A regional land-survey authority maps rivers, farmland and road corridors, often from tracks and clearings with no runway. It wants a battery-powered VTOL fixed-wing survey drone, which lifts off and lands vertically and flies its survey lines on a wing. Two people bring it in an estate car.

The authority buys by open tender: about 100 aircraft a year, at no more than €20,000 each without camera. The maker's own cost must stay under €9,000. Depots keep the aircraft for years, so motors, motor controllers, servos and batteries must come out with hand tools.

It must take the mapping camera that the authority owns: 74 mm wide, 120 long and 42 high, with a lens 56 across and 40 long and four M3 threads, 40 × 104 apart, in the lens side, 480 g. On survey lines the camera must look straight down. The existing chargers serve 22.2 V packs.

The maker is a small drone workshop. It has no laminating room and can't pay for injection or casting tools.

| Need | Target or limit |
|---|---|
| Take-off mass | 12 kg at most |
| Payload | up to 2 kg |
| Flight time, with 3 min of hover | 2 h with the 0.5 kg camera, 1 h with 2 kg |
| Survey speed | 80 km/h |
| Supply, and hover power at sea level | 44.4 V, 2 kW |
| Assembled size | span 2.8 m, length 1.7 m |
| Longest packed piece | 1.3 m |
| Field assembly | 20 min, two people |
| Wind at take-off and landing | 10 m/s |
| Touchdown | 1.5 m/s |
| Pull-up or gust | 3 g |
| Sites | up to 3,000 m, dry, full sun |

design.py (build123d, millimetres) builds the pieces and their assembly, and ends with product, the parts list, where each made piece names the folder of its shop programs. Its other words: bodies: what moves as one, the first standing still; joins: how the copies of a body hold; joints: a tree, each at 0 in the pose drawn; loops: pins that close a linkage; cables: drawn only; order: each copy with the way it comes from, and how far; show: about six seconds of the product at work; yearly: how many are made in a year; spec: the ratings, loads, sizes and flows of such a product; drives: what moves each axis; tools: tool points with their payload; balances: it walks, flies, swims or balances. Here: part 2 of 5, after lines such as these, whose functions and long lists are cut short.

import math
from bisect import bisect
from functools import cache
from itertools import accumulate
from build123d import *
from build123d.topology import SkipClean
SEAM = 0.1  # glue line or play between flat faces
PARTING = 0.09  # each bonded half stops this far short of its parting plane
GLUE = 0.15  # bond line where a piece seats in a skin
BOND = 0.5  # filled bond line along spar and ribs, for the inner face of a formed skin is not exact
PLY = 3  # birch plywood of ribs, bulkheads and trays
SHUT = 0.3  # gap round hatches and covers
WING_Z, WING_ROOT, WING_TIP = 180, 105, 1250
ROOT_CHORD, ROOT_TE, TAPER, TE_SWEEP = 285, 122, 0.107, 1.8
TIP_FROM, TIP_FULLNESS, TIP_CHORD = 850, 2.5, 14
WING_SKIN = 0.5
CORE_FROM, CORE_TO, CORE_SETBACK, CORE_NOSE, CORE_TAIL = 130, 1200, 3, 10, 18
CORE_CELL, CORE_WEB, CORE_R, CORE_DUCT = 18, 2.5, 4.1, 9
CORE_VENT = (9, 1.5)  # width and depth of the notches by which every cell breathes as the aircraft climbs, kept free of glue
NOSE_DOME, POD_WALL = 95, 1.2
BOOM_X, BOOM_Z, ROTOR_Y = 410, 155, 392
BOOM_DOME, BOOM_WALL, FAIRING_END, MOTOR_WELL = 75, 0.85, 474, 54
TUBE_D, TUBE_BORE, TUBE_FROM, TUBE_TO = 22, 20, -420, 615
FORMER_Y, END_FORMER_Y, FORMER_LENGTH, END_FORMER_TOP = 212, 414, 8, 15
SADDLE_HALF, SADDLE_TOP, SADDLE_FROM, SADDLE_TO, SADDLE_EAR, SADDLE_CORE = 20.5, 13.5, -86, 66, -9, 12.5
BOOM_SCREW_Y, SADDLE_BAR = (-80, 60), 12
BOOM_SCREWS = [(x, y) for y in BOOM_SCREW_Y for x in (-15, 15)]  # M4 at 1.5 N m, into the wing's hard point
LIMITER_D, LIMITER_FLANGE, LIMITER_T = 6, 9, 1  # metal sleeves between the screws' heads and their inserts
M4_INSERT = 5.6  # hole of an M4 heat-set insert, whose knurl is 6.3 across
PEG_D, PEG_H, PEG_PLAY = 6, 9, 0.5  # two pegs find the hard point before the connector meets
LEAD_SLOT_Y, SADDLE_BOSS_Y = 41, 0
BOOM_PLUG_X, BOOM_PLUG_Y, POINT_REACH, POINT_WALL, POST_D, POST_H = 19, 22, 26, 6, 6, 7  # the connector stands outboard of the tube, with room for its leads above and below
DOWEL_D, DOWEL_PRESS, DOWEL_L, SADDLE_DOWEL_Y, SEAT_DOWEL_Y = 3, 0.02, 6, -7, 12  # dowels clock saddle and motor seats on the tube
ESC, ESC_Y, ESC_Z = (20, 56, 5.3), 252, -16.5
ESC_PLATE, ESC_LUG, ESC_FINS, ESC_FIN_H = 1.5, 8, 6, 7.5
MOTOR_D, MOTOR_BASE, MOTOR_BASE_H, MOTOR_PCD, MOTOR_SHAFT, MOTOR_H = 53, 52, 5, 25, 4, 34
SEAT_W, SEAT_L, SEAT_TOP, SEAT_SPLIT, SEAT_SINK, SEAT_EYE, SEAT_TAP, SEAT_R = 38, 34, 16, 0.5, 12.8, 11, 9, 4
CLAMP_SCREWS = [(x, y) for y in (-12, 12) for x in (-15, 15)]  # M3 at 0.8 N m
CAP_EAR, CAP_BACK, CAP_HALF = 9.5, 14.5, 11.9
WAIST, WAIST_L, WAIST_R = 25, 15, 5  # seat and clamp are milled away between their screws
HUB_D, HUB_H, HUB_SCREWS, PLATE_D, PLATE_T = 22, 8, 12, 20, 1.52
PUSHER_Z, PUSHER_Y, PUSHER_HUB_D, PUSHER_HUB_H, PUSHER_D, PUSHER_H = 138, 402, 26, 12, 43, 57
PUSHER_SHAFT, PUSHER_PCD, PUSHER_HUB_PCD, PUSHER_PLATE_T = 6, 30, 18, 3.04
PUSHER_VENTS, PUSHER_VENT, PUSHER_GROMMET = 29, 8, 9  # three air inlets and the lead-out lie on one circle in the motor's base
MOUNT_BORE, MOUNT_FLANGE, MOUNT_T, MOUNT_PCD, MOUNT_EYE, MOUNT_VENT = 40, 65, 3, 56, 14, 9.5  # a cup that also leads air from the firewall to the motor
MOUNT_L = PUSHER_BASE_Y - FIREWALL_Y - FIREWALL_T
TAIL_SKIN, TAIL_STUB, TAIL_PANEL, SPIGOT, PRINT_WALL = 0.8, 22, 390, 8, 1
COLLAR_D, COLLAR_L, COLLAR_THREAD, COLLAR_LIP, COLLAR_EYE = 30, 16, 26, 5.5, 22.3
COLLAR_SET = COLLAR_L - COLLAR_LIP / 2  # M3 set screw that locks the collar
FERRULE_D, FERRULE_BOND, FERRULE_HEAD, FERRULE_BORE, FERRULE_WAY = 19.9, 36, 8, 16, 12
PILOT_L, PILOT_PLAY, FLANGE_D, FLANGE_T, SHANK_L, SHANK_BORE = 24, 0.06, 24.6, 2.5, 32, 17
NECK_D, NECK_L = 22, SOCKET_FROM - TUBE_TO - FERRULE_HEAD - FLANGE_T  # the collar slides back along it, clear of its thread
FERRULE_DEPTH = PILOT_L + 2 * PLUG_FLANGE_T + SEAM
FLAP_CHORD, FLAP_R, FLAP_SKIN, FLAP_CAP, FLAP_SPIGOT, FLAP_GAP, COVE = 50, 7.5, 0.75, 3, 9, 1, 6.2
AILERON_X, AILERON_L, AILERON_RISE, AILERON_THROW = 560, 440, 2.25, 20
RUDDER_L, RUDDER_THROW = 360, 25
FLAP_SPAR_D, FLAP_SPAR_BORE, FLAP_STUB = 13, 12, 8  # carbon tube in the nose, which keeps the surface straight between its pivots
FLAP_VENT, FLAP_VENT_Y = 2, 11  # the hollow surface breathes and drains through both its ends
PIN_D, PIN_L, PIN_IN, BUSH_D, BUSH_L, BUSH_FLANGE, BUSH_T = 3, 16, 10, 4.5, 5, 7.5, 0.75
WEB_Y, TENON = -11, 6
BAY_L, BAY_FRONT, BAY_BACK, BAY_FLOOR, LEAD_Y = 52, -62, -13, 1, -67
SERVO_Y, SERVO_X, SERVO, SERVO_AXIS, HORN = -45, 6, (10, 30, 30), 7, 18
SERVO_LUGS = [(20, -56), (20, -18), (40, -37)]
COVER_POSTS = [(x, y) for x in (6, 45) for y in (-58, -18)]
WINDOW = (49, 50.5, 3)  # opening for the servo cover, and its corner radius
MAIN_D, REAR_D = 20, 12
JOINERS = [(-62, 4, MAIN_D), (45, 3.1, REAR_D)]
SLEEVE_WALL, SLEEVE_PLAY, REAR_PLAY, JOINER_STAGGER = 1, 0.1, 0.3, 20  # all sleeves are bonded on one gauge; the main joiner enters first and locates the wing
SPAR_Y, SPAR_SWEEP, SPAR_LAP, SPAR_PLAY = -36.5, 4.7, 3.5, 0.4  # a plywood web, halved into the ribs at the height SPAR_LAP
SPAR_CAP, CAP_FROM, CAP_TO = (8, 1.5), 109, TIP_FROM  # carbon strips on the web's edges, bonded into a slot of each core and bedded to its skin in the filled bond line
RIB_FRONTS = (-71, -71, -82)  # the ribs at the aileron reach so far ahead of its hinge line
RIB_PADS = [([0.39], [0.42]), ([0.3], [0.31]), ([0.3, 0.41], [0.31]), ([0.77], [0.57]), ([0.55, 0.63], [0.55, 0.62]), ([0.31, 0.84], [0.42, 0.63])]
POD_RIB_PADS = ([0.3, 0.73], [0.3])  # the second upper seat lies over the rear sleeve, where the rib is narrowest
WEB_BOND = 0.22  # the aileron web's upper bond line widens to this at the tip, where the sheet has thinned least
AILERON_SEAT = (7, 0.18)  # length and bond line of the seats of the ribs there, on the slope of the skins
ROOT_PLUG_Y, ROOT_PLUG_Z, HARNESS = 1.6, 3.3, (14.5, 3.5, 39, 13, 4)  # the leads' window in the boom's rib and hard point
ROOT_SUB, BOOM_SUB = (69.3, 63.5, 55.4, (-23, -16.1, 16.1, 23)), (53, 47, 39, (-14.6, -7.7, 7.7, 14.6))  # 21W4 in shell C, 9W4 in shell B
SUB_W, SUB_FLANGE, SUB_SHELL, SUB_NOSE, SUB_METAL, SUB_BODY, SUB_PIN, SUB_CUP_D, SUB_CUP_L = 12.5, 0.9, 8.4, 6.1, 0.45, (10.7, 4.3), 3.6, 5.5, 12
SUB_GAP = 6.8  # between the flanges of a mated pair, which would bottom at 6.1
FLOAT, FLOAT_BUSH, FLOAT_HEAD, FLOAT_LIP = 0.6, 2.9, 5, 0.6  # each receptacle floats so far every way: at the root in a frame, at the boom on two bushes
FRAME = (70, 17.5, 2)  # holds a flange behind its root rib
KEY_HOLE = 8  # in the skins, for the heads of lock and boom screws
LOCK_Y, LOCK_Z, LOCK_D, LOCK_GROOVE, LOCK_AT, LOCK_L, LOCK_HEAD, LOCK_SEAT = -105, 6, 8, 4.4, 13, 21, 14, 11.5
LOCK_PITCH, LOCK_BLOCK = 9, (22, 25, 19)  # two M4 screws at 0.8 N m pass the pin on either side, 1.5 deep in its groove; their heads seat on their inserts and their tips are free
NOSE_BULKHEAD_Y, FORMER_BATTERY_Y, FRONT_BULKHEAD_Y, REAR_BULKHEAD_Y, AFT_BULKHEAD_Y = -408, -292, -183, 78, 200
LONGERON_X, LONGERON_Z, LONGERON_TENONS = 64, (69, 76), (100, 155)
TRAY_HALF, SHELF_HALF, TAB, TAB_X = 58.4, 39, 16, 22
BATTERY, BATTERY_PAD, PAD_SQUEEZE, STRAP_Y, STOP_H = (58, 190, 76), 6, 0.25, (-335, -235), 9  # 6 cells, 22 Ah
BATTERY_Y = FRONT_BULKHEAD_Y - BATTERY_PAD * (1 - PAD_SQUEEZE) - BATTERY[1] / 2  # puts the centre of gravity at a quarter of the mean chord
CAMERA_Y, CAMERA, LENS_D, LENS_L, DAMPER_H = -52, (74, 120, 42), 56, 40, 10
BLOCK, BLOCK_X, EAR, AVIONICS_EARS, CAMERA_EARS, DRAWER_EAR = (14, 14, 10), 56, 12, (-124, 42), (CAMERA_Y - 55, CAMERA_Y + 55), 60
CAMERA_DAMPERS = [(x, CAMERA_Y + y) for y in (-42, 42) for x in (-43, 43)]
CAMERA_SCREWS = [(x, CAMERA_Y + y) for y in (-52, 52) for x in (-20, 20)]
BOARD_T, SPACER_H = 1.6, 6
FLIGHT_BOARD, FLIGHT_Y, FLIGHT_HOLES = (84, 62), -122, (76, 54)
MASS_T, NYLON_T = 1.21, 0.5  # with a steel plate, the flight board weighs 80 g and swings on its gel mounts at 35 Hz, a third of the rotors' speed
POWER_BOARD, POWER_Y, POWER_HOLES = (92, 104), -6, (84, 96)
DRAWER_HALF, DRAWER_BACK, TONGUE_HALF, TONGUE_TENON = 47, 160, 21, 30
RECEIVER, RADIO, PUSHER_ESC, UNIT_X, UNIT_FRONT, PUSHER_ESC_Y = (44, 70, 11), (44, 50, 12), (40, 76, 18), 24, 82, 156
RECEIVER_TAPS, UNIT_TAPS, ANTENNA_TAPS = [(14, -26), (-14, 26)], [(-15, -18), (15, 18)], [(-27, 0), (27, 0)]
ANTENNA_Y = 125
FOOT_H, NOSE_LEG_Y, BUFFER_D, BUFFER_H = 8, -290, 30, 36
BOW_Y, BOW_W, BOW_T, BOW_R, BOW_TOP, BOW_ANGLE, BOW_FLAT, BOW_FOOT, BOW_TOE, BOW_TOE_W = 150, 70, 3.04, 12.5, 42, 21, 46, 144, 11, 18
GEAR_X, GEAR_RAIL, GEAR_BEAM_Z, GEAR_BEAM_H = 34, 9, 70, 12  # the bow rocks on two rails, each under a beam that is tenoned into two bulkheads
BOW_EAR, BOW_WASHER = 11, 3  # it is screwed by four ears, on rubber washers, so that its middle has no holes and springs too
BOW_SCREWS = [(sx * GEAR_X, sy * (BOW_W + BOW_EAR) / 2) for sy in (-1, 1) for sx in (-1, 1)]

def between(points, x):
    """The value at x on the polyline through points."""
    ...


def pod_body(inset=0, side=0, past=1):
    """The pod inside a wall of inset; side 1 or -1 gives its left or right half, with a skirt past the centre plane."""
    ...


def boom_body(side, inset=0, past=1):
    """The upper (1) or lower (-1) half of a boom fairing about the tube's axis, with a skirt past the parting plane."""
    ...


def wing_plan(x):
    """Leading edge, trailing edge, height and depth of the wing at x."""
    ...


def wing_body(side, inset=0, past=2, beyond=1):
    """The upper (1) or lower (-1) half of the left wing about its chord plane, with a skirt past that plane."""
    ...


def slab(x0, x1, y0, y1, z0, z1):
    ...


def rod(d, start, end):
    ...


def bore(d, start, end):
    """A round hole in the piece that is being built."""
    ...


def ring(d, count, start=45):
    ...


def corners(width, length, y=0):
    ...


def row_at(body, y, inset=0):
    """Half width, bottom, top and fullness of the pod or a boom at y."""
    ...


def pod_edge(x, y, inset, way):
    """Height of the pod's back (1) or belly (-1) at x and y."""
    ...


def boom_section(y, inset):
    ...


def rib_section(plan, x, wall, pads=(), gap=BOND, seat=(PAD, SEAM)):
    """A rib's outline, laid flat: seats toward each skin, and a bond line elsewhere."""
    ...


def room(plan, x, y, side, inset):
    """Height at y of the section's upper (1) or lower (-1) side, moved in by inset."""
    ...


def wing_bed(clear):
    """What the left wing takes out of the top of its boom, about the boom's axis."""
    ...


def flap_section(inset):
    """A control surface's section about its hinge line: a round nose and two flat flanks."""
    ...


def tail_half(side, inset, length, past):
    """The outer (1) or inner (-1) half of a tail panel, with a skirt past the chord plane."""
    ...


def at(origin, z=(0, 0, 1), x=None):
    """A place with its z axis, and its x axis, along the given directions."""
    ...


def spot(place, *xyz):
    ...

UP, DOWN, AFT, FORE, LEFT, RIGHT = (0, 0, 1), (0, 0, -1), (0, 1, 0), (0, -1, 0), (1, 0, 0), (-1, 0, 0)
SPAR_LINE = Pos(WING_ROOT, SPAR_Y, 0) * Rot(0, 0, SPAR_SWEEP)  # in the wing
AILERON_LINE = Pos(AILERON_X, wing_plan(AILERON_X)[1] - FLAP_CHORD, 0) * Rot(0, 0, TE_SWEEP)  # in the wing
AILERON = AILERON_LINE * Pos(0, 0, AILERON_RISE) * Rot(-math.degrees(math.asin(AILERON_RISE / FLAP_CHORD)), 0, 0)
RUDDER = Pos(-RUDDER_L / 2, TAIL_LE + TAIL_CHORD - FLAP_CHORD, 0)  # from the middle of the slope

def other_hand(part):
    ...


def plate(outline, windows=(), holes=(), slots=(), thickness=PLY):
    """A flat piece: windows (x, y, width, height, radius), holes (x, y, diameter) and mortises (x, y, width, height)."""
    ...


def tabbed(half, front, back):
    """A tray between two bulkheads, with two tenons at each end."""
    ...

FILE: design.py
def make_battery_stop():
    reach = BATTERY_Y - BATTERY[1] / 2 - NOSE_BULKHEAD_Y - PLY
    with BuildPart() as stop:
        with BuildSketch():
            Rectangle(100, reach, align=(Align.CENTER, Align.MIN))
            with Locations([(x, reach - 3) for x in (-33, 0, 33)]):
                RectangleRounded(30, 2 * reach, 4, align=(Align.CENTER, Align.MAX), mode=Mode.SUBTRACT)
        extrude(amount=STOP_H)
        chamfer(stop.edges().group_by(Axis.Y)[-1].group_by(Axis.Z)[-1], 1.5)
    return stop.part


ANTENNA_SCREWS = [(x, ANTENNA_Y + y) for x, y in ANTENNA_TAPS]


def make_antenna_shelf():
    holes = [*((x, y, 3.4) for x, y in ANTENNA_SCREWS), (0, ANTENNA_Y, 30)]
    return plate(tabbed(SHELF_HALF, REAR_BULKHEAD_Y + PLY, AFT_BULKHEAD_Y), [(0, 174, 56, 30, 8)], holes)


def eared(half, front, back, ears):
    """A removable tray with its ears on each side."""
    with BuildSketch() as outline:
        with Locations((0, (front + back) / 2)):
            RectangleRounded(2 * half, back - front, 4)
        with Locations([(0, y) for y in ears]):
            RectangleRounded(2 * BLOCK_X + EAR, EAR, 3)
    return outline.sketch


RECEIVER_AT, RADIO_AT = (-UNIT_X, UNIT_FRONT + RECEIVER[1] / 2), (UNIT_X, UNIT_FRONT + RADIO[1] / 2)
UNIT_SCREWS = [(x0 + x, y0 + y) for (x0, y0), holes in ((RECEIVER_AT, RECEIVER_TAPS), (RADIO_AT, UNIT_TAPS)) for x, y in holes]
ESC_SCREWS = [(-x, PUSHER_ESC_Y + y) for x, y in UNIT_TAPS]


def make_drawer():
    tip = AFT_BULKHEAD_Y + PLY + 1.5
    with BuildSketch() as outline:
        add(eared(DRAWER_HALF, DRAWER_EAR - EAR / 2, DRAWER_BACK, [DRAWER_EAR]))
        for half, end in ((TONGUE_HALF, AFT_BULKHEAD_Y - SHUT), (TONGUE_TENON / 2, tip)):
            with Locations((0, DRAWER_BACK)):
                Rectangle(2 * half, end - DRAWER_BACK, align=(Align.CENTER, Align.MIN))
        chamfer(outline.vertices().group_by(Axis.Y)[-1], 1.5)  # leads the dry tenon into the aft bulkhead
    screws = [(-BLOCK_X, DRAWER_EAR), (BLOCK_X, DRAWER_EAR), *UNIT_SCREWS, *ESC_SCREWS]
    return plate(outline.sketch, [(-28, 108, 20, 44, 8), (28, 101, 20, 28, 8)], [(x, y, 3.4) for x, y in screws])


def make_avionics_tray():
    screws = [*((s * BLOCK_X, y) for y in AVIONICS_EARS for s in (-1, 1)), *corners(*FLIGHT_HOLES, FLIGHT_Y), *corners(*POWER_HOLES, POWER_Y)]
    windows = [(0, -101, 44, 78, 8), (0, -10, 56, 76, 10)]
    return plate(eared(48, FLIGHT_Y - FLIGHT_BOARD[1] / 2 - 2, AVIONICS_EARS[1] + EAR / 2, AVIONICS_EARS), windows, [(x, y, 3.4) for x, y in screws])


def make_camera_base():
    screws = [*((s * BLOCK_X, y) for y in CAMERA_EARS for s in (-1, 1)), *CAMERA_DAMPERS]
    holes = [(0, CAMERA_Y, LENS_D + 10), *((x, y, 3.4) for x, y in screws), *((x, y, 10) for x, y in CAMERA_SCREWS)]
    return plate(eared(50, CAMERA_EARS[0] - 10, CAMERA_EARS[1] + 10, CAMERA_EARS), holes=holes)


def make_camera_plate():
    with BuildSketch() as outline:
        with Locations((0, CAMERA_Y)):
            RectangleRounded(97, CAMERA[1], 6)
    return plate(outline.sketch, holes=[(0, CAMERA_Y, LENS_D + 1), *((x, y, 3.4) for x, y in (*CAMERA_DAMPERS, *CAMERA_SCREWS))])


def make_tray_block():
    reach = LONGERON_X - BLOCK_X
    with BuildPart() as block:
        with Locations((0, reach)):
            Box(*BLOCK, align=(Align.CENTER, Align.MAX, Align.MIN))
        chamfer(block.edges().filter_by(Axis.Z).group_by(Axis.Y)[0], 3)
        add(rod(4, (0, reach, BLOCK[2] / 2), (0, reach + PLY, BLOCK[2] / 2)))
        chamfer(block.edges().group_by(Axis.Y)[-1], 0.5)
        bore(4, (0, 0, 0), (0, 0, BLOCK[2]))
    return block.part


def root_rib(wall, x, pads, play, slots=()):
    """play: round the connector's shell."""
    holes = [*((y, z, d + 2 * SLEEVE_WALL + 0.2) for y, z, d in JOINERS), (LOCK_Y, LOCK_Z, LOCK_D + 0.2), (-133, 4.5, 13)]
    with BuildSketch() as outline:
        add(rib_section(wing_plan, x, wall, pads))
        with Locations((ROOT_PLUG_Y, ROOT_PLUG_Z)):
            RectangleRounded(ROOT_SUB[2] + 2 * play, SUB_SHELL + 2 * play, 2, mode=Mode.SUBTRACT)
    return plate(outline.sketch, holes=holes, slots=slots)


def make_pod_root_rib():
    return root_rib(POD_WALL - SEAM, WING_ROOT, POD_RIB_PADS, SUB_METAL + FLOAT)


FRAME_DEPTH = (SUB_GAP - SEAM) / 2 - PLY + SUB_FLANGE


def make_connector_frame():
    with BuildPart() as frame:
        Box(*FRAME[:2], FRAME_DEPTH + FRAME[2], align=(Align.CENTER, Align.CENTER, Align.MAX))
        chamfer(frame.edges().filter_by(Axis.Z), 1)
        Box(2 * FRAME[0], SUB_W + 2 * FLOAT, 2 * FRAME_DEPTH, mode=Mode.SUBTRACT)
        Box(ROOT_SUB[2] + 2 * (SUB_METAL + FLOAT + SHUT), SUB_BODY[0] + 2 * FLOAT, 20, mode=Mode.SUBTRACT)
    return frame.part


def make_lock_pin():
    r, groove, near, far = LOCK_D / 2, LOCK_GROOVE / 2, LOCK_AT - LOCK_GROOVE / 2, LOCK_AT + LOCK_GROOVE / 2
    return turned([(0, -PLY - 3), (LOCK_HEAD / 2, -PLY - 3), (LOCK_HEAD / 2, -PLY), (r, -PLY), (r, near), (groove, near),
                   (groove, far), (r, far), (r, LOCK_L - 1), (r - 1, LOCK_L), (0, LOCK_L)])


def turned(profile):
    """A round piece about z from its half section (radius, z)."""
    with BuildPart() as piece:
        with BuildSketch(Plane.XZ):
            with BuildLine():
                Polyline(*profile, close=True)
            make_face()
        revolve(axis=Axis.Z)
    return piece.part


def tube(d, inside, length):
    with BuildPart() as piece:
        with BuildSketch():
            Circle(d / 2)
            Circle(inside / 2, mode=Mode.SUBTRACT)
        extrude(amount=length)
    return piece.part


def joiner(d, wall, half):
    r, inside = d / 2, d / 2 - wall
    return turned([(inside, -half), (r - 0.6, -half), (r, 2 - half), (r, half - 2), (r - 0.6, half), (inside, half)])


def sleeve(d, play, length):
    r, inside = d / 2 + SLEEVE_WALL, (d + play) / 2
    return turned([(inside + 0.4, 0), (r, 0), (r, length), (inside + 0.4, length), (inside, length - 1), (inside, 1)])


def board(size, holes):
    with BuildPart() as piece:
        with BuildSketch():
            RectangleRounded(*size, 3)
            with Locations(corners(*holes)):
                Circle(1.6, mode=Mode.SUBTRACT)
        extrude(amount=BOARD_T)
    return piece.part


def make_power_board():
    return board(POWER_BOARD, POWER_HOLES)


def make_flight_board():
    return board(FLIGHT_BOARD, FLIGHT_HOLES)


def make_mass_plate():
    with BuildSketch() as outline:
        RectangleRounded(*FLIGHT_BOARD, 3)
    return plate(outline.sketch, holes=[(x, y, 3.2) for x, y in corners(*FLIGHT_HOLES)], thickness=MASS_T)


# ---------------------------------------------------------------- legs

def make_nose_leg():
    with BuildPart() as leg:
        for wall, low, mode in ((0, BUFFER_H, Mode.ADD), (2, BUFFER_H + 3, Mode.SUBTRACT)):
            for z, width, length in ((low, BUFFER_D + 1, BUFFER_D + 5), (60, 44, 80)):
                with BuildSketch(Plane.XY.offset(z)):
                    with Locations((0, NOSE_LEG_Y)):
                        Ellipse(width / 2 - wall, length / 2 - wall)
            loft(mode=mode)
        add(rod(12, (0, NOSE_LEG_Y, BUFFER_H + 1), (0, NOSE_LEG_Y, 60)))
        add(pod_body(-SEAM), mode=Mode.SUBTRACT)
        bore(M4_INSERT, (0, NOSE_LEG_Y, BUFFER_H), (0, NOSE_LEG_Y, BUFFER_H + 10))
    return leg.part


def make_gear_pad():
    length = BOW_W + 2 * BOW_EAR
    with BuildPart() as pad:
        with BuildSketch(Plane.XY.offset(BOW_TOP)):
            with Locations((0, BOW_Y)):
                RectangleRounded(2 * GEAR_X + GEAR_RAIL, length, 3)
                RectangleRounded(2 * GEAR_X - GEAR_RAIL, length - 6, 2, mode=Mode.SUBTRACT)
        extrude(amount=20)
        add(pod_body(-SEAM), mode=Mode.SUBTRACT)
        for x, y in BOW_SCREWS:
            bore(4, (x, BOW_Y + y, BOW_TOP), (x, BOW_Y + y, BOW_TOP + 20))
    return pad.part


def make_gear_beam():
    front, back = REAR_BULKHEAD_Y + PLY, AFT_BULKHEAD_Y
    belly = [(y, pod_edge(GEAR_X + PLY / 2, y, POD_WALL + BOND, -1)) for y in (front + (back - front) * k / 6 for k in range(7))]
    with BuildSketch() as outline:
        Polygon(*belly, (back, GEAR_BEAM_Z + GEAR_BEAM_H), (BOW_Y, GEAR_BEAM_Z + 1.5 * GEAR_BEAM_H), (front, GEAR_BEAM_Z + GEAR_BEAM_H / 2), align=None)
        with Locations(((front + back) / 2, GEAR_BEAM_Z)):
            Rectangle(back - front + 2 * PLY, GEAR_BEAM_H)
    return plate(outline.sketch)


BOW_DROP = BOW_TOP - BOW_T - FOOT_H
BOW_KNEE = BOW_FLAT + BOW_DROP / math.tan(math.radians(BOW_ANGLE))


def bow_outline(stations):
    """stations: (x in the outline, x in the bent bow), from the middle outward."""
    taper = [(BOW_FLAT, BOW_W / 2), (BOW_FOOT + BOW_TOE, BOW_TOE_W / 2)]
    right = [(u, s * between(taper, x)) for s in (-1, 1) for u, x in stations[::-s]]
    with BuildSketch() as outline:
        Polygon(*right, *((-u, y) for u, y in right[::-1]), align=None)
        fillet([corner for corner in outline.vertices() if abs(corner.X) > stations[-1][0] - 1], 5)
        with Locations((-GEAR_X, 0), (GEAR_X, 0)):
            SlotOverall(BOW_W + 2 * BOW_EAR, BOW_EAR, rotation=90)
        fillet([corner for corner in outline.vertices() if abs(corner.X) < BOW_FLAT - 3 and abs(abs(corner.Y) - BOW_W / 2) < 0.01], 4)
    return outline.sketch


def make_gear_bow():
    with BuildPart() as bow:
        with BuildSketch(Plane.XZ):
            with BuildLine():
                right = [(BOW_FLAT, -BOW_T / 2), (BOW_KNEE, -BOW_T / 2 - BOW_DROP), (BOW_FOOT + BOW_TOE, -BOW_T / 2 - BOW_DROP)]
                middle = FilletPolyline(*[(-x, z) for x, z in right[::-1]], *right, radius=BOW_R + BOW_T / 2)
                offset(middle, BOW_T / 2)
            make_face()
        extrude(amount=BOW_W, both=True)
        extrude(bow_outline([(x, x) for x in (BOW_FLAT, BOW_FOOT + BOW_TOE)]), amount=BOW_TOP, both=True, mode=Mode.INTERSECT)
        with Locations(*BOW_SCREWS, (-BOW_FOOT, 0), (BOW_FOOT, 0)):
            Hole(1.7)
    return bow.part


# ---------------------------------------------------------------- pusher

MOUNT_HOLES = [(ring(PUSHER_PCD, 4), 4.5, 0), (ring(PUSHER_VENTS, 4, 0), MOUNT_VENT, 0), (ring(MOUNT_PCD, 4), 3.4, MOUNT_T - MOUNT_L)]  # places, diameter, face
PUSHER_HUB_SCREWS = ring(PUSHER_HUB_PCD, 2, 0)  # in line with the blades, so that the propeller fits only where the parked bell holds it level


def make_pusher_mount():
    r, inside, eye, flange = PUSHER_D / 2, MOUNT_BORE / 2, MOUNT_EYE / 2, MOUNT_FLANGE / 2
    with BuildPart() as mount:
        add(turned([(eye, 0), (r - 0.5, 0), (r, -0.5), (r, MOUNT_T + 1.5 - MOUNT_L), (r + 1.5, MOUNT_T - MOUNT_L), (flange, MOUNT_T - MOUNT_L), (flange, -MOUNT_L),
                    (inside + 0.5, -MOUNT_L), (inside, 0.5 - MOUNT_L), (inside, -MOUNT_T), (eye, -MOUNT_T)]))
        for places, d, _ in MOUNT_HOLES:
            with Locations(places):
                Hole(d / 2)
    return mount.part


def make_pusher_plate():
    with BuildSketch() as disc:
        Circle(PUSHER_HUB_D / 2)
    return plate(disc.sketch, holes=[(x, y, 3.2) for x, y in PUSHER_HUB_SCREWS], thickness=PUSHER_PLATE_T)


# ---------------------------------------------------------------- wings

def flap_cut(length):
    """The opening that a control surface takes in a skin, about the root end of its hinge line."""
    with BuildSketch() as cut:
        with Locations((length / 2, 40 - COVE)):
            RectangleRounded(length + 2 * FLAP_GAP, 80, 1.6)
    return cut.sketch


def servo_window(less=0):
    with BuildSketch() as cut:
        with Locations((WINDOW[0] / 2, (BAY_FRONT + BAY_BACK) / 2 - 0.25)):
            RectangleRounded(WINDOW[0] - 2 * less, WINDOW[1] - 2 * less, WINDOW[2] - less)
    return cut.sketch


SADDLE_WINDOW = [(0, (SADDLE_FROM + SADDLE_TO) / 2, 2 * (SADDLE_HALF + SHUT), SADDLE_TO - SADDLE_FROM + 2 * SHUT),
                 (BOOM_PLUG_X, BOOM_PLUG_Y, SUB_W + 2 * (FLOAT + SHUT), BOOM_SUB[0] + 2 * (FLOAT + SHUT))]  # x, y, width and length, for the saddle and for the connector


def saddle_window():
    """The opening in skin and fairing where the left boom meets its wing, about the boom's axis."""
    with BuildSketch() as cut:
        for x, y, width, length in SADDLE_WINDOW:
            with Locations((x, y)):
                RectangleRounded(width, length, 2)
    return cut.sketch


def lock_slot():
    with BuildSketch() as cut:
        with Locations((WING_ROOT + LOCK_AT, LOCK_Y)):
            SlotCenterToCenter(LOCK_PITCH, KEY_HOLE, rotation=90)
    return cut.sketch


def wing_cuts(side):
    """What is routed out of the left wing's upper (1) or lower (-1) skin"""
    with BuildSketch() as cuts:
        with Locations(AILERON_LINE):
            add(flap_cut(AILERON_L))
            if side < 0:
                add(servo_window())
        if side < 0:
            with Locations((BOOM_X, 0)):
                add(saddle_window())
            add(lock_slot())
    return cuts.sketch


@cache
def wing_skin(side):
    with BuildPart() as skin:
        add(wing_body(side))
        add(wing_body(side, WING_SKIN, 3, 2), mode=Mode.SUBTRACT)
        add(slab(WING_ROOT + SEAM, WING_TIP + 10, -300, 300, side * PARTING, side * 50), mode=Mode.INTERSECT)
        extrude(wing_cuts(side), amount=40, both=True, mode=Mode.SUBTRACT)
    return skin.part


def make_left_upper_wing_skin():
    return wing_skin(1)


def make_left_lower_wing_skin():
    return wing_skin(-1)


def make_right_upper_wing_skin():
    return other_hand(wing_skin(1))


def make_right_lower_wing_skin():
    return other_hand(wing_skin(-1))


def spar_y(x):
    return SPAR_Y + (x - WING_ROOT) * math.tan(math.radians(SPAR_SWEEP))


@cache
def cap_place(side):
    """The root end of the upper (1) or lower (-1) spar cap: x along it, z into the wing, on the face that is bonded to the skin."""
    def under_skin(x, aft=0):
        return Vector(x, spar_y(x) + aft, room(wing_plan, x, spar_y(x) + aft, side, WING_SKIN + BOND))
    length, chordwise = under_skin(CAP_TO) - under_skin(CAP_FROM), under_skin(BOOM_X, 4) - under_skin(BOOM_X, -4)
    return Location(Plane(under_skin(CAP_FROM), x_dir=length, z_dir=chordwise.cross(length) * side))


def cap_z(x, side):
    """Height of a spar cap's inner face at x."""
    return between([(p.X, p.Z) for p in (spot(cap_place(side), u, 0, SPAR_CAP[1]) for u in (0, CAP_TO))], x)


CAP_L = (CAP_TO - CAP_FROM) / math.cos(math.radians(SPAR_SWEEP))
POINT_X = (BOOM_X - SADDLE_HALF, BOOM_X + POINT_REACH)  # the hard point's two faces
BOOM_RIB_X = [x + s * PLY / 2 for x, s in zip(POINT_X, (-1, 1))]
SLEEVE_END = POINT_X[1]
AILERON_RIBS = [-FLAP_GAP - PLY / 2, BAY_L + PLY / 2, AILERON_L + FLAP_GAP + PLY / 2]  # along the hinge line


def spar_cuts(x):
    """A rib's slot for the spar's web and its notches for the caps."""
    return [(spar_y(x), SPAR_LAP - 20, PLY + SPAR_PLAY, 40), *((spar_y(x), cap_z(x, side) + side * (5 - SPAR_PLAY / 2), SPAR_CAP[0] + SPAR_PLAY, 10) for side in (1, -1))]


def make_wing_spar():
    """The spar's web, along its own line"""
    def along_spar(x):
        return (x - WING_ROOT) / math.cos(math.radians(SPAR_SWEEP))
    root, bay = WING_ROOT + SEAM + PLY + SPAR_PLAY / 2, [along_spar(x + s * PLY) for x, s in zip(POINT_X, (-1, 1))]
    edges = [[(along_spar(x), cap_z(x, side) - side * GLUE) for x in (root, CAP_TO)] for side in (-1, 1)]
    with BuildSketch() as outline:
        Polygon(*edges[0], *edges[1][::-1], align=None)
        with Locations((along_spar(root), SPAR_LAP)):
            Rectangle(PLY, 2 * TENON, align=(Align.MAX, Align.CENTER))
    holes = [(along_spar(x), SPAR_LAP, 8) for x in range(CAP_TO - 380, CAP_TO, 20)]
    return plate(outline.sketch, holes=holes, slots=[(sum(bay) / 2, SPAR_LAP + 20, bay[1] - bay[0] + SPAR_PLAY, 40 - 2 * SEAM)])


def make_spar_cap():
    with BuildPart() as cap:
        Box(CAP_L, *SPAR_CAP, align=(Align.CENTER, Align.CENTER, Align.MIN))
    return cap.part


def core_edges():
    """The lines that bound the core and its cells, each as y at x."""
    lines = {"front": lambda x: wing_plan(x)[0] + CORE_SETBACK, "nose": lambda x: wing_plan(x)[0] + CORE_NOSE - CORE_WEB, "back": lambda x: wing_plan(x)[1] - CORE_TAIL,
             "web": lambda x: wing_plan(x)[1] - FLAP_CHORD + WEB_Y - PLY / 2 - SHUT, "boom": lambda x: SADDLE_TO + CORE_R}
    for word, way in (("before", -1), ("behind", 1)):
        lines[f"{word} spar"] = lambda x, way=way: spar_y(x) + way * (SPAR_CAP[0] / 2 + GLUE)
        for name, (y, _, d) in zip(("main", "rear"), JOINERS):
            lines[f"{word} {name}"] = lambda x, y=y + way * (d / 2 + SLEEVE_WALL + GLUE): y
    return lines


# Rows of cells: the lines that they lie between, and the stations of their cross walls
INBOARD = (CORE_FROM + 1.5, 258, 384.5)
CORE_BAYS = [("nose", "before main", INBOARD), ("behind main", "before spar", (170, 260)), ("behind main", "before spar", (276, INBOARD[-1])), ("behind spar", "before rear", INBOARD),
             ("behind rear", "back", INBOARD), ("boom", "back", (INBOARD[-1], 441)), ("nose", "before spar", (441, 580, 720, 860)), ("behind spar", "back", (441, 553)),
             ("behind spar", "web", (619.5, 740, 860)), ("nose", "web", (860, 930, 994)), ("nose", "back", (1009, 1075, 1140, CORE_TO - 1.5))]


def lanes(front, back, x0, x1, count=None):
    """The corners of the cells that lie side by side between two lines, from x0 to x1."""
    front, back = core_edges()[front], core_edges()[back]
    count = count or math.ceil((max(back(x) - front(x) for x in (x0, x1)) - CORE_WEB) / (CORE_CELL + CORE_WEB))

    def wall(x, k):
        return front(x) + (back(x) - front(x) - CORE_WEB) * k / count
    return [[(x0, wall(x0, k) + CORE_WEB), (x1, wall(x1, k) + CORE_WEB), (x1, wall(x1, k + 1)), (x0, wall(x0, k + 1))] for k in range(count)]


def core_cells():
    return [cell for front, back, walls in CORE_BAYS for x0, x1 in zip(walls, walls[1:]) for cell in lanes(front, back, x0 + CORE_WEB / 2, x1 - CORE_WEB / 2)]


def rounded(corners):
    with BuildSketch() as cell:
        Polygon(*corners, align=None)
        fillet(cell.vertices(), CORE_R)
    return cell.sketch


def core_outline():
    """The left core from above, with room for the spar, the boom's hard point, the servo bay and the aileron."""
    edge, slot = core_edges(), PLY / 2 + SHUT
    x0, x1, y0, y1 = BOOM_RIB_X[0] - slot, BOOM_RIB_X[1] + slot, SADDLE_FROM - CORE_R, SADDLE_TO + CORE_R
    root, servo, tip = AILERON_RIBS
    with BuildSketch() as outline:
        with BuildLine():
            Spline(*((x, edge["front"](x)) for x in range(TIP_FROM, CORE_TO + 1, 25)))
            Polyline(*((x, edge[line](x)) for line, x in (("front", CORE_TO), ("back", CORE_TO), ("back", CORE_FROM), ("front", CORE_FROM), ("front", TIP_FROM))))
        make_face()
        with Locations(SPAR_LINE):
            SlotCenterPoint((CAP_L / 2, 0), (CAP_L + CAP_FROM - WING_ROOT, 0), SPAR_CAP[0] + 2 * GLUE, mode=Mode.SUBTRACT)
        add(rounded([(x0, y0), (x1, y0), (x1, y1), (x0, y1)]), mode=Mode.SUBTRACT)
        with Locations(AILERON_LINE):
            for u0, u1, v in ((root - slot, servo + slot, RIB_FRONTS[0] - 2), (root, tip, WEB_Y - slot), (tip + slot - 2.2 * CORE_R, tip + slot, RIB_FRONTS[2] - CORE_R)):
                add(rounded([(u0, v), (u1, v), (u1, FLAP_CHORD), (u0, FLAP_CHORD)]), mode=Mode.SUBTRACT)
    return outline.sketch

def core_vents():
    """Corners of a groove across each row of cells, which runs out on every side but the nose and the aileron's web; a row between these two breathes into the next one inboard."""
    edge, half, reach, vents = core_edges(), CORE_VENT[0] / 2, CORE_WEB + CORE_R, []
    for front, back, walls in CORE_BAYS:
        for x0, x1 in zip(walls, walls[1:]):
            x = (x0 + x1) / 2
            y0, y1 = edge[front](x) + (reach if front == "nose" else -reach), edge[back](x) + (-reach if back == "web" else reach)
            vents.append([(x + half, y0), (x + half, y1), (x - half, y1), (x - half, y0)])
            if (front, back) == ("nose", "web"):
                y = edge[back](x0) - (CORE_CELL + CORE_WEB) / 2
                vents.append([(x0 - 2 * reach, y - half), (x0 + 2 * reach, y - half), (x0 + 2 * reach, y + half), (x0 - 2 * reach, y + half)])
    return vents


def core_grooves(side):
    """Corners and depth of the grooves in a core's flat face: for the sleeves, and in the upper (1) half for the leads and the air."""
    x0, x1 = CORE_FROM - 2 * CORE_R, BOOM_RIB_X[0] + 2 * CORE_R
    grooves = [([(x0, y - r), (x1, y - r), (x1, y + r), (x0, y + r)], r + side * z) for y, z, d in JOINERS for r in [d / 2 + SLEEVE_WALL + GLUE]]
    if side > 0:
        grooves += [(lane, CORE_DUCT) for lane in lanes("behind spar", "before rear", x0, x1, 3)]
        x0, x1, y = BOOM_RIB_X[1] - 2 * CORE_R, AILERON_X + 2 * CORE_R, spot(AILERON_LINE, 0, LEAD_Y, 0).Y
        grooves.append(([(x0, y - 4.5), (x1, y - 4.5), (x1, y + 4.5), (x0, y + 4.5)], 6))
        grooves += [(vent, CORE_VENT[1]) for vent in core_vents()]
    return grooves


def core_body(side):
    return wing_body(side, WING_SKIN + GLUE, 3, 2)


@cache
def wing_core(side):
    with BuildPart() as core:
        with BuildSketch():
            add(core_outline())
            add([rounded(cell) for cell in core_cells()], mode=Mode.SUBTRACT)
        extrude(amount=30, dir=(0, 0, side))
        for corners, depth in core_grooves(side):
            extrude(rounded(corners), amount=depth, dir=(0, 0, side), mode=Mode.SUBTRACT)
        add(core_body(side), mode=Mode.INTERSECT)
    return core.part


def make_left_upper_wing_core():
    return wing_core(1)


def make_left_lower_wing_core():
    return wing_core(-1)


def make_right_upper_wing_core():
    return other_hand(wing_core(1))


def make_right_lower_wing_core():
    return other_hand(wing_core(-1))


def make_wing_root_rib():
    return root_rib(WING_SKIN, WING_ROOT + SEAM + PLY, RIB_PADS[0], SUB_METAL + SEAM, [(SPAR_Y, SPAR_LAP, PLY + SPAR_PLAY, 2 * TENON)])


def boom_rib(x, pads, sleeves):
    """A rib on one face of the hard point"""
    with BuildSketch() as outline:
        add(rib_section(wing_plan, x + PLY / 2, WING_SKIN, pads))
        with Locations(((SADDLE_FROM + SADDLE_TO) / 2, 0)):
            Rectangle(SADDLE_TO - SADDLE_FROM, 60, mode=Mode.INTERSECT)
    return plate(outline.sketch, [HARNESS], [(y, z, d + 2 * SLEEVE_WALL + 0.2 if sleeves else d / 2) for y, z, d in JOINERS], spar_cuts(x))


def make_inner_boom_rib():
    return boom_rib(BOOM_RIB_X[0], RIB_PADS[1], sleeves=True)


def make_outer_boom_rib():
    return boom_rib(BOOM_RIB_X[1], RIB_PADS[2], sleeves=False)


def hinge_rib(outline, hinge, holes, pivot, front):
    """A rib square to a hinge line, with the pivot's bush and the web's mortise, or ending at the web; it is cut off square at front"""
    y, z = hinge
    with BuildSketch() as rib:
        add(outline)
        with Locations((front, 0)):
            Rectangle(200, 60, align=(Align.MAX, Align.CENTER), mode=Mode.SUBTRACT)
        if not pivot:
            with Locations((y + WEB_Y - PLY / 2, 0)):
                Rectangle(100, 60, align=(Align.MIN, Align.CENTER), mode=Mode.SUBTRACT)
    return plate(rib.sketch, holes=[*holes, *[(y, z, BUSH_D + SEAM)] * pivot], slots=[(y + WEB_Y, z, PLY, TENON)] * pivot)


def aileron_rib(k):
    line = AILERON_LINE * Pos(AILERON_RIBS[k], 0, 0)
    x, y = line.position.X + PLY / 2, line.position.Y

    def skewed(x):
        le, top = (wing_plan(spot(line, PLY / 2, wing_plan(x)[0] * f + wing_plan(x)[1] * (1 - f) - y, 0).X + x - line.position.X - PLY / 2) for f in (1, 0.7))
        return (le[0] - y) / math.cos(math.radians(TE_SWEEP)), wing_plan(x)[1] - y, top[2], top[3]
    holes = [(-56, 3, 8) if k else (LEAD_Y, 2.5, 4.5), (-36, 3, 8)]
    return hinge_rib(rib_section(skewed, x, WING_SKIN, RIB_PADS[3 + k], seat=AILERON_SEAT), (0, AILERON_RISE), holes, k != 1, RIB_FRONTS[k])


def make_aileron_root_rib():
    return aileron_rib(0)


def make_wing_servo_rib():
    return aileron_rib(1)


def make_aileron_tip_rib():
    return aileron_rib(2)


def hinge_web(length, rise, heights):
    """The shear web ahead of a control surface; heights gives its top and bottom along the hinge line"""
    stations = [-FLAP_GAP + (length + 2 * FLAP_GAP) * k / 12 for k in range(13)]
    with BuildSketch() as outline:
        Polygon(*((x, heights(x, -1)) for x in stations), *((x, heights(x, 1)) for x in stations[::-1]), align=None)
        with Locations((length / 2, rise)):
            Rectangle(length + 2 * (FLAP_GAP + PLY), TENON)
    return plate(outline.sketch)


def make_aileron_web():
    def heights(x, side):
        edge = spot(AILERON_LINE, x, WEB_Y + PLY / 2, 0)
        return room(wing_plan, edge.X, edge.Y, side, WING_SKIN + between([(0, SEAM), (AILERON_L, WEB_BOND if side > 0 else SEAM)], x))
    return hinge_web(AILERON_L, AILERON_RISE, heights)


LOCK_SCREWS = [at((s * LOCK_PITCH / 2, -LOCK_SEAT, LOCK_AT), FORE) for s in (-1, 1)]


def make_lock_block():
    with BuildPart() as block:
        with Locations((0, -2.5, SEAM + PLY)):
            Box(*LOCK_BLOCK, align=(Align.CENTER, Align.CENTER, Align.MIN))
        chamfer(block.edges().filter_by(Axis.Z).group_by(Axis.Y)[-1], 3)
        bore(LOCK_D + 0.3, (0, 0, 0), (0, 0, LOCK_L + 5))
        for screw in LOCK_SCREWS:
            bore(4.2, screw.position, spot(screw, 0, 0, -LOCK_BLOCK[1]))
            bore(M4_INSERT, screw.position, spot(screw, 0, 0, -7))
        with BuildSketch(Plane.XZ.offset(LOCK_SEAT)):
            with Locations((0, LOCK_AT)):
                SlotCenterToCenter(LOCK_PITCH, KEY_HOLE)
        extrude(amount=10, mode=Mode.SUBTRACT)
    return block.part


HARD_POINT_Z = BOOM_Z + SADDLE_TOP - WING_Z
SUB_POSTS = [(BOOM_PLUG_X, BOOM_PLUG_Y + s * BOOM_SUB[1] / 2) for s in (-1, 1)]


@cache
def make_left_hard_point():
    """Two walls under a roof, with a bar between them for each pair of inserts"""
    (x0, x1), (rear_y, rear_z, _), plug_x = POINT_X, JOINERS[1], BOOM_X + BOOM_PLUG_X
    stop = SLEEVE_END - JOINER_STAGGER + 3
    with BuildPart() as block:
        with BuildSketch(Plane.YZ.offset(x0)):
            add(rib_section(wing_plan, x1, WING_SKIN))
            with Locations(((SADDLE_FROM + SADDLE_TO) / 2, 0)):
                Rectangle(SADDLE_TO - SADDLE_FROM, 60, mode=Mode.INTERSECT)
            with Locations((-35, 3.5)):
                RectangleRounded(22, 16, 5, mode=Mode.SUBTRACT)
        extrude(amount=x1 - x0)
        with BuildSketch(Plane.YZ.offset(x0 + POINT_WALL)):
            add(rib_section(wing_plan, x1, WING_SKIN + PRINT_WALL))
            Rectangle(300, 20, align=(Align.CENTER, Align.MAX))
        extrude(amount=x1 - x0 - 2 * POINT_WALL, mode=Mode.SUBTRACT)
        add([Pos(BOOM_X, 0) * saddle_bar(y, HARD_POINT_Z, 0) for y in BOOM_SCREW_Y])
        add([rod(POST_D, (BOOM_X + x, y, HARD_POINT_Z), (BOOM_X + x, y, HARD_POINT_Z + POST_H)) for x, y in SUB_POSTS])
        add([rod(REAR_D + 2 * (SLEEVE_WALL + GLUE + PRINT_WALL), (x0, rear_y, rear_z), (stop, rear_y, rear_z)), slab(x0, stop, rear_y, SADDLE_TO - SADDLE_BAR / 2, -3, 0)])
        for (y, z, d), short in zip(JOINERS, (0, JOINER_STAGGER)):  # the rear sleeve ends on a shoulder, which also stops its joiner
            bore(d + 2 * (SLEEVE_WALL + GLUE), (x0, y, z), (x1 - short, y, z))
            bore(d - 3, (x0, y, z), (stop, y, z))
        add(SPAR_LINE * slab(0, CAP_L, -PLY / 2 - GLUE, PLY / 2 + GLUE, -20, SPAR_LAP + SEAM), mode=Mode.SUBTRACT)
        add([cap_place(side) * slab(0, CAP_L, -SPAR_CAP[0] / 2 - SHUT, SPAR_CAP[0] / 2 + SHUT, -5, SPAR_CAP[1] + GLUE) for side in (1, -1)], mode=Mode.SUBTRACT)
        with BuildSketch(Plane.YZ.offset(x0)):
            with Locations(HARNESS[:2]):
                RectangleRounded(*HARNESS[2:])
        extrude(amount=POINT_WALL + 1, mode=Mode.SUBTRACT)
        reach = BOOM_SUB[2] / 2 + SUB_METAL + FLOAT  # room in the outer wall for the receptacle's body and its solder cups, and a way for the aileron's lead
        for half, top in ((POINT_REACH, HARD_POINT_Z + SUB_BODY[1] + SHUT), (SUB_CUP_D / 2 + FLOAT + SHUT, 10)):
            add(slab(plug_x - POST_D, plug_x + half, BOOM_PLUG_Y - reach, BOOM_PLUG_Y + reach, -20, top), mode=Mode.SUBTRACT)
        bore(7, (plug_x, spot(AILERON_LINE, 0, LEAD_Y, 0).Y, HARNESS[1]), (x1, spot(AILERON_LINE, 0, LEAD_Y, 0).Y, HARNESS[1]))
        for places, d, depth in ((BOOM_SCREWS, M4_INSERT, 10), (SUB_POSTS, 1.8, POST_H), ([(0, y) for y in BOOM_SCREW_Y], PEG_D + PEG_PLAY, -HARD_POINT_Z)):
            for x, y in places:
                bore(d, (BOOM_X + x, y, HARD_POINT_Z), (BOOM_X + x, y, HARD_POINT_Z + depth))
    return block.part


def saddle_bar(y, z0, z1):
    """A bar of the hard point or the saddle, which a pair of the boom's screws passes."""
    with BuildPart() as bar:
        add(slab(-SADDLE_HALF, SADDLE_HALF, y - SADDLE_BAR / 2, y + SADDLE_BAR / 2, z0, z1))
        chamfer(bar.edges().filter_by(Axis.Z), 1.5)
    return bar.part


def make_right_hard_point():
    return other_hand(make_left_hard_point())


# ---------------------------------------------------------------- control surfaces and their servo bays

def flap_skin(length):
    with BuildPart() as skin:
        extrude(flap_section(0), amount=length / 2 - FLAP_CAP - SEAM, both=True)
        extrude(flap_section(FLAP_SKIN), amount=length / 2, both=True, mode=Mode.SUBTRACT)
        split(bisect_by=Plane.XY.offset(PARTING))
    return skin.part


def make_aileron_skin():
    return flap_skin(AILERON_L)


def make_ruddervator_skin():
    return flap_skin(RUDDER_L)


FLAP_SPAR_FROM, FLAP_SPAR_Y = FLAP_CAP + FLAP_SPIGOT + SEAM, FLAP_SPAR_D / 2 + GLUE + FLAP_SKIN - FLAP_R
FLAP_SPAR = at((FLAP_SPAR_FROM, FLAP_SPAR_Y, 0), LEFT)


@cache
def make_flap_end():
    with BuildPart() as end:
        extrude(flap_section(0), amount=FLAP_CAP, dir=LEFT)
        extrude(flap_section(FLAP_SKIN + GLUE), amount=FLAP_CAP + FLAP_SPIGOT, dir=LEFT)
        add(slab(FLAP_CAP, 20, 26, FLAP_CHORD, -10, 10), mode=Mode.SUBTRACT)
        bore(7, (FLAP_CAP, FLAP_VENT_Y, 0), (20, FLAP_VENT_Y, 0))
        bore(FLAP_VENT, (0, FLAP_VENT_Y, 0), (FLAP_CAP, FLAP_VENT_Y, 0))
        add(rod(FLAP_SPAR_BORE - 2 * SEAM, (FLAP_CAP, FLAP_SPAR_Y, 0), spot(FLAP_SPAR, 0, 0, FLAP_STUB)))
        chamfer(end.edges().group_by(Axis.X)[-1], 0.5)
        bore(8, spot(FLAP_SPAR, 0, 0, 1), spot(FLAP_SPAR, 0, 0, FLAP_STUB))
        bore(PIN_D + 0.1, (0, 0, 0), (PIN_IN, 0, 0))
        bore(2, (0, 0, 0), (FLAP_SPAR_FROM + 2, 0, 0))  # the pin drives spare glue inward, away from its bush
    return end.part


@cache
def make_flap_horn():
    with BuildPart() as horn:
        add(make_flap_end())
        with BuildSketch(Plane.YZ):
            Polygon((3, -6), (-2.9, -HORN + 2), (2.6, -HORN - 2.3), (18, -4), align=None)
            with Locations((0, -HORN)):
                Circle(3.6)
                Circle(1.1, mode=Mode.SUBTRACT)
        extrude(amount=FLAP_CAP)
    return horn.part


def make_mirrored_flap_horn():
    return other_hand(make_flap_horn())


@cache
def make_servo_frame():
    top = SERVO[0] / 2
    with BuildPart() as frame:
        add(slab(-FLAP_GAP, BAY_L, BAY_FRONT, BAY_BACK - 1, BAY_FLOOR, top + 1.4))
        add(slab(0.5, BAY_L - 1.5, BAY_FRONT, BAY_BACK, 0, top + SEAM), mode=Mode.SUBTRACT)
        add([slab(0, BAY_L, y, y + 2.5, BAY_FLOOR + 0.8, top + 1) for y in (BAY_FRONT, BAY_BACK - 3.5)])
        bore(9, (-5, SERVO_Y, 0), (5, SERVO_Y, 0))
        with BuildSketch(Plane.XY.offset(BAY_FLOOR)):
            with Locations(*SERVO_LUGS, *COVER_POSTS):
                Circle(2.9)
        extrude(amount=top)
        with BuildSketch():
            with Locations(*SERVO_LUGS, *COVER_POSTS):
                Circle(0.9)
        extrude(amount=10, mode=Mode.SUBTRACT)
    return frame.part


def make_mirrored_servo_frame():
    return other_hand(make_servo_frame())


def servo_cover(outside, inside):
    """A flush lid on four posts; outside and inside are the panel's lower half and its room, about the hinge line."""
    with BuildPart() as cover:
        extrude(servo_window(SHUT + 0.2), amount=-20)
        add(inside, mode=Mode.SUBTRACT)
        add(slab(-10, 60, -70, 0, -SERVO[0] / 2 - 0.5, 5), mode=Mode.SUBTRACT)
        with BuildSketch(Plane.XY.offset(BAY_FLOOR)):
            with Locations(COVER_POSTS):
                Circle(3.3)
        extrude(amount=-20)
        add(outside, mode=Mode.INTERSECT)
        add(slab(-1, FLAP_CAP + 0.8, SERVO_Y - 9, SERVO_Y + 9, -20, 0), mode=Mode.SUBTRACT)
        for x, y in COVER_POSTS:
            bore(2.4, (x, y, -20), (x, y, 5))
            bore(4.7, (x, y, -20), (x, y, BAY_FLOOR - 2))
    return cover.part


@cache
def make_left_wing_servo_cover():
    return servo_cover(*(AILERON.inverse() * wing_body(-1, inset, 8) for inset in (0, PRINT_WALL)))


def make_right_wing_servo_cover():
    return other_hand(make_left_wing_servo_cover())


@cache
def make_right_tail_servo_cover():
    return servo_cover(*(RUDDER.inverse() * tail_half(-1, inset, TAIL_PANEL, 8) for inset in (0, PRINT_WALL)))


def make_left_tail_servo_cover():
    return other_hand(make_right_tail_servo_cover())


# ---------------------------------------------------------------- booms

FAIRING_SCREWS = (-END_FORMER_Y, -FORMER_Y, SADDLE_BOSS_Y, FORMER_Y, END_FORMER_Y)
ESC_SINK, ESC_HOLES = (ESC[0], ESC[1] + 2 * ESC_LUG), [(0, s * (ESC[1] + ESC_LUG) / 2) for s in (-1, 1)]


def fairing_cuts(side):
    """What is routed out of the upper (1) or lower (-1) half of a boom fairing."""
    with BuildSketch() as cuts:
        if side > 0:
            with Locations((0, -ROTOR_Y), (0, ROTOR_Y)):
                Circle(MOTOR_WELL / 2)
            add(saddle_window())
        else:
            with Locations(BOOM_SCREWS):
                Circle(KEY_HOLE / 2)
            with Locations((0, -ESC_Y), (0, ESC_Y)):
                RectangleRounded(ESC_SINK[0] + 2 * SHUT, ESC_SINK[1] + 2 * SHUT, 2 + SHUT)
            with Locations([(0, y) for y in FAIRING_SCREWS]):
                Circle(1.25)
    return cuts.sketch


@cache
def fairing(side):
    outside, inside = boom_body(side), boom_body(side, BOOM_WALL, 2)
    with BuildPart() as half:
        add(outside - wing_bed(SHUT) if side > 0 else outside)
        add(inside - wing_bed(SHUT + BOOM_WALL) if side > 0 else inside, mode=Mode.SUBTRACT)
        add(slab(-50, 50, -500, FAIRING_END, side * PARTING, side * 50), mode=Mode.INTERSECT)
        extrude(fairing_cuts(side), amount=40, both=True, mode=Mode.SUBTRACT)
    return half.part


def make_left_boom_fairing():
    return fairing(1)


def make_right_boom_fairing():
    return other_hand(fairing(1))


def make_lower_boom_fairing():
    return fairing(-1)


def make_boom_former():
    """Holds the fairing by a ring, and a lift controller by two hoops on a spine"""
    r, ring_y = TUBE_D / 2 + SEAM, ESC_Y - FORMER_Y
    with BuildPart() as former:
        with BuildSketch(Plane.XZ.offset(-ring_y)):
            add(boom_section(FORMER_Y, BOOM_WALL + GLUE))
            with Locations(*ring(34, 4)[:2], (-7.4, -14.9), (7.4, -14.9)):  # the lower notches pass the leads
                Circle(4.4, mode=Mode.SUBTRACT)
        extrude(amount=FORMER_LENGTH / 2, both=True)
        add(rod(2 * (r + PRINT_WALL), (0, -ESC_SINK[1] / 2, 0), (0, ring_y, 0)))
        add(slab(-20, 20, -ESC[1] / 2 - SHUT, ESC[1] / 2 + SHUT, -20, 7), mode=Mode.SUBTRACT)
        add([slab(-3, 3, s * (ESC[1] / 2 + SHUT), s * ESC_SINK[1] / 2, ESC_Z, 0) for s in (-1, 1)])
        add(slab(-20, 20, 0, ESC_SINK[1] / 2 + SHUT, -25, ESC_Z), mode=Mode.SUBTRACT)
        bore(2 * r, (0, -ESC[1], 0), (0, ESC[1], 0))
        for x, y in (*ESC_HOLES, (0, ring_y)):
            bore(1.8, (x, y, 0), (x, y, -25))
    return former.part


def end_former(y):
    """Holds both halves of the fairing beyond a motor"""
    with BuildPart() as former:
        for face in (y - FORMER_LENGTH / 2, y + FORMER_LENGTH / 2):
            with BuildSketch(Plane.XZ.offset(-face)):
                add(boom_section(face, BOOM_WALL + GLUE))
        loft()
        split(bisect_by=Plane.XY.offset(END_FORMER_TOP), keep=Keep.BOTTOM)
        with BuildSketch(Plane.XZ.offset(-y)):
            Circle(TUBE_D / 2 + SEAM)
            with Locations((-19, -1), (19, -1)):
                SlotOverall(20, 10, rotation=90)
        extrude(amount=FORMER_LENGTH, both=True, mode=Mode.SUBTRACT)
        bore(1.8, (0, y, 0), (0, y, -25))
    return former.part


def make_front_boom_former():
    return end_former(-END_FORMER_Y)


def make_rear_boom_former():
    return end_former(END_FORMER_Y)


BOOM_PLUG_Z = SADDLE_TOP - FLOAT_LIP - SUB_FLANGE - SUB_GAP  # the face of the plug's flange


def make_boom_saddle():
    floor, seat = row_at("boom", SADDLE_BOSS_Y, BOOM_WALL + GLUE)[1], BOOM_PLUG_Z - SUB_FLANGE
    posts = [(s * x, y) for x, y in SUB_POSTS for s in (-1, 1)]  # the plug takes the outboard pair
    with BuildPart() as saddle:
        add(slab(-SADDLE_CORE, SADDLE_CORE, SADDLE_FROM, SADDLE_TO, -SADDLE_CORE, SADDLE_TOP))
        chamfer(saddle.edges().filter_by(Axis.Y), 7)
        add([saddle_bar(y, SADDLE_EAR, SADDLE_TOP) for y in BOOM_SCREW_Y])
        add([rod(PEG_D, (0, y, SADDLE_TOP), (0, y, SADDLE_TOP + PEG_H)) for y in BOOM_SCREW_Y])
        chamfer(saddle.edges().group_by(Axis.Z)[-1], 1.5)
        add(rod(7, (0, SADDLE_BOSS_Y, floor), (0, SADDLE_BOSS_Y, 0)))
        with BuildSketch(Plane.XY.offset(seat)):
            with Locations([(0, y) for _, y in SUB_POSTS]):
                SlotCenterToCenter(2 * BOOM_PLUG_X, POST_D)
        extrude(amount=-POST_H)
        bore(TUBE_D + 2 * SEAM, (0, SADDLE_FROM, 0), (0, SADDLE_TO, 0))
        with BuildSketch():
            with Locations((0, -40)):
                RectangleRounded(18, 52, 4)
        extrude(amount=20, both=True, mode=Mode.SUBTRACT)
        with BuildSketch():
            with Locations((0, LEAD_SLOT_Y)):
                SlotOverall(14, 4, rotation=90)  # narrower than the slot in the tube, to keep the lead off its edge
        extrude(amount=-20, mode=Mode.SUBTRACT)
        with Locations(BOOM_SCREWS):
            Hole(LIMITER_D / 2 + SEAM)
        with Locations(posts):
            Hole(0.9)
        bore(DOWEL_D + SEAM, (0, SADDLE_DOWEL_Y, 0), (0, SADDLE_DOWEL_Y, SADDLE_TOP))
        bore(1.8, (0, SADDLE_BOSS_Y, floor), (0, SADDLE_BOSS_Y, 0))
    return saddle.part


def clamp_outline():
    with BuildSketch() as outline:
        RectangleRounded(SEAT_W, SEAT_L, SEAT_R)
        with Locations((-(WAIST + SEAT_W) / 2, 0), ((WAIST + SEAT_W) / 2, 0)):
            RectangleRounded(SEAT_W, WAIST_L, WAIST_R, mode=Mode.SUBTRACT)
        fillet([corner for corner in outline.vertices() if abs(corner.X) > SEAT_W / 2 - SEAM and abs(corner.Y) < WAIST_L / 2 + SEAM], 1)
    return outline.sketch


def make_motor_seat():
    with BuildPart() as seat:
        with BuildSketch(Plane.XY.offset(SEAT_SPLIT)):
            add(clamp_outline())
        extrude(amount=SEAT_TOP - SEAT_SPLIT)
        bore(TUBE_D, (0, -SEAT_L, 0), (0, SEAT_L, 0))
        Hole(SEAT_EYE / 2)
        bore(DOWEL_D - DOWEL_PRESS, (0, SEAT_DOWEL_Y, 0), (0, SEAT_DOWEL_Y, SEAT_TOP))
        for x, y in ring(MOTOR_PCD, 4):
            bore(3.4, (x, y, 0), (x, y, SEAT_TOP))
            bore(6.35, (x, y, 0), (x, y, SEAT_SINK))
        for x, y in CLAMP_SCREWS:
            bore(2.5, (x, y, 0), (x, y, SEAT_TOP))
            bore(3, (x, y, 0), (x, y, SEAT_SPLIT + SEAT_TAP))
    return seat.part


def make_motor_clamp():
    with BuildPart() as cap:
        with BuildSketch(Plane.XY.offset(-SEAT_SPLIT)):
            add(clamp_outline())
        extrude(amount=SEAT_SPLIT - CAP_EAR)
        add(slab(-CAP_HALF, CAP_HALF, -SEAT_L / 2, SEAT_L / 2, -CAP_BACK, -SEAT_SPLIT))
        bore(TUBE_D, (0, -SEAT_L, 0), (0, SEAT_L, 0))
        with Locations(CLAMP_SCREWS):
            Hole(1.7)
    return cap.part


def make_propeller_plate():
    with BuildSketch() as disc:
        Circle(PLATE_D / 2)
    return plate(disc.sketch, holes=[(-HUB_SCREWS / 2, 0, 3.2), (HUB_SCREWS / 2, 0, 3.2), (0, 0, MOTOR_SHAFT + 0.2)], thickness=PLATE_T)


def make_boom_ferrule():
    r, thread, seat, way = FERRULE_D / 2, COLLAR_THREAD / 2, FERRULE_BORE / 2, FERRULE_WAY / 2
    floor = FERRULE_HEAD - FERRULE_DEPTH
    return turned([(way, -FERRULE_BOND), (r - 0.5, -FERRULE_BOND), (r, 0.5 - FERRULE_BOND), (r, 0), (thread - 0.8, 0), (thread, 0.8), (thread, FERRULE_HEAD - 0.8),
                   (thread - 0.8, FERRULE_HEAD), (seat + 0.5, FERRULE_HEAD), (seat, FERRULE_HEAD - 0.5), (seat, floor), (way, floor)])  # M26 x 1


def make_tail_ferrule():
    r, pilot, way, hollow = FERRULE_D / 2, (FERRULE_BORE - PILOT_PLAY) / 2, FERRULE_WAY / 2, SHANK_BORE / 2
    shoulder, end = FLANGE_T + NECK_L, FLANGE_T + NECK_L + SHANK_L
    return turned([(way, -PILOT_L), (pilot - 0.7, -PILOT_L), (pilot, 0.7 - PILOT_L), (pilot, 0), (FLANGE_D / 2, 0), (FLANGE_D / 2, FLANGE_T), (NECK_D / 2, FLANGE_T),
                   (NECK_D / 2, shoulder), (r, shoulder), (r, end - 0.5), (r - 0.5, end), (hollow, end), (hollow, 2 * FLANGE_T),
                   (way, 2 * FLANGE_T - (hollow - way) / math.tan(math.radians(59)))])  # hollowed by a drill


def make_tail_collar():
    r, thread, eye, lip = COLLAR_D / 2, COLLAR_THREAD / 2, COLLAR_EYE / 2, COLLAR_L - COLLAR_LIP
    with BuildPart() as collar:
        add(turned([(thread, 0), (r - 0.7, 0), (r, 0.7), (r, COLLAR_L - 1), (r - 1, COLLAR_L), (eye, COLLAR_L), (eye, lip), (thread, lip)]))  # M26 x 1, and a fine knurl for the fingers
        bore(3, (0, 0, COLLAR_SET), (0, COLLAR_D, COLLAR_SET))
    return collar.part


# ---------------------------------------------------------------- tail

def tail_cuts(side):
    with BuildSketch() as cuts:
        with Locations(RUDDER):
            add(flap_cut(RUDDER_L))
            if side < 0:
                add(servo_window())
    return cuts.sketch


@cache
def tail_skin(side):
    with BuildPart() as skin:
        add(tail_half(side, 0, TAIL_PANEL - 2 * SEAM, 1))
        add(tail_half(side, TAIL_SKIN, TAIL_PANEL + 2, 2), mode=Mode.SUBTRACT)
        add(slab(-TAIL_PANEL, TAIL_PANEL, 0, 1000, side * PARTING, side * 50), mode=Mode.INTERSECT)
        extrude(tail_cuts(side), amount=20, both=True, mode=Mode.SUBTRACT)
    return skin.part


def make_outer_tail_skin():
    return tail_skin(1)


def make_right_inner_tail_skin():
    return tail_skin(-1)


def make_left_inner_tail_skin():
    return other_hand(tail_skin(-1))
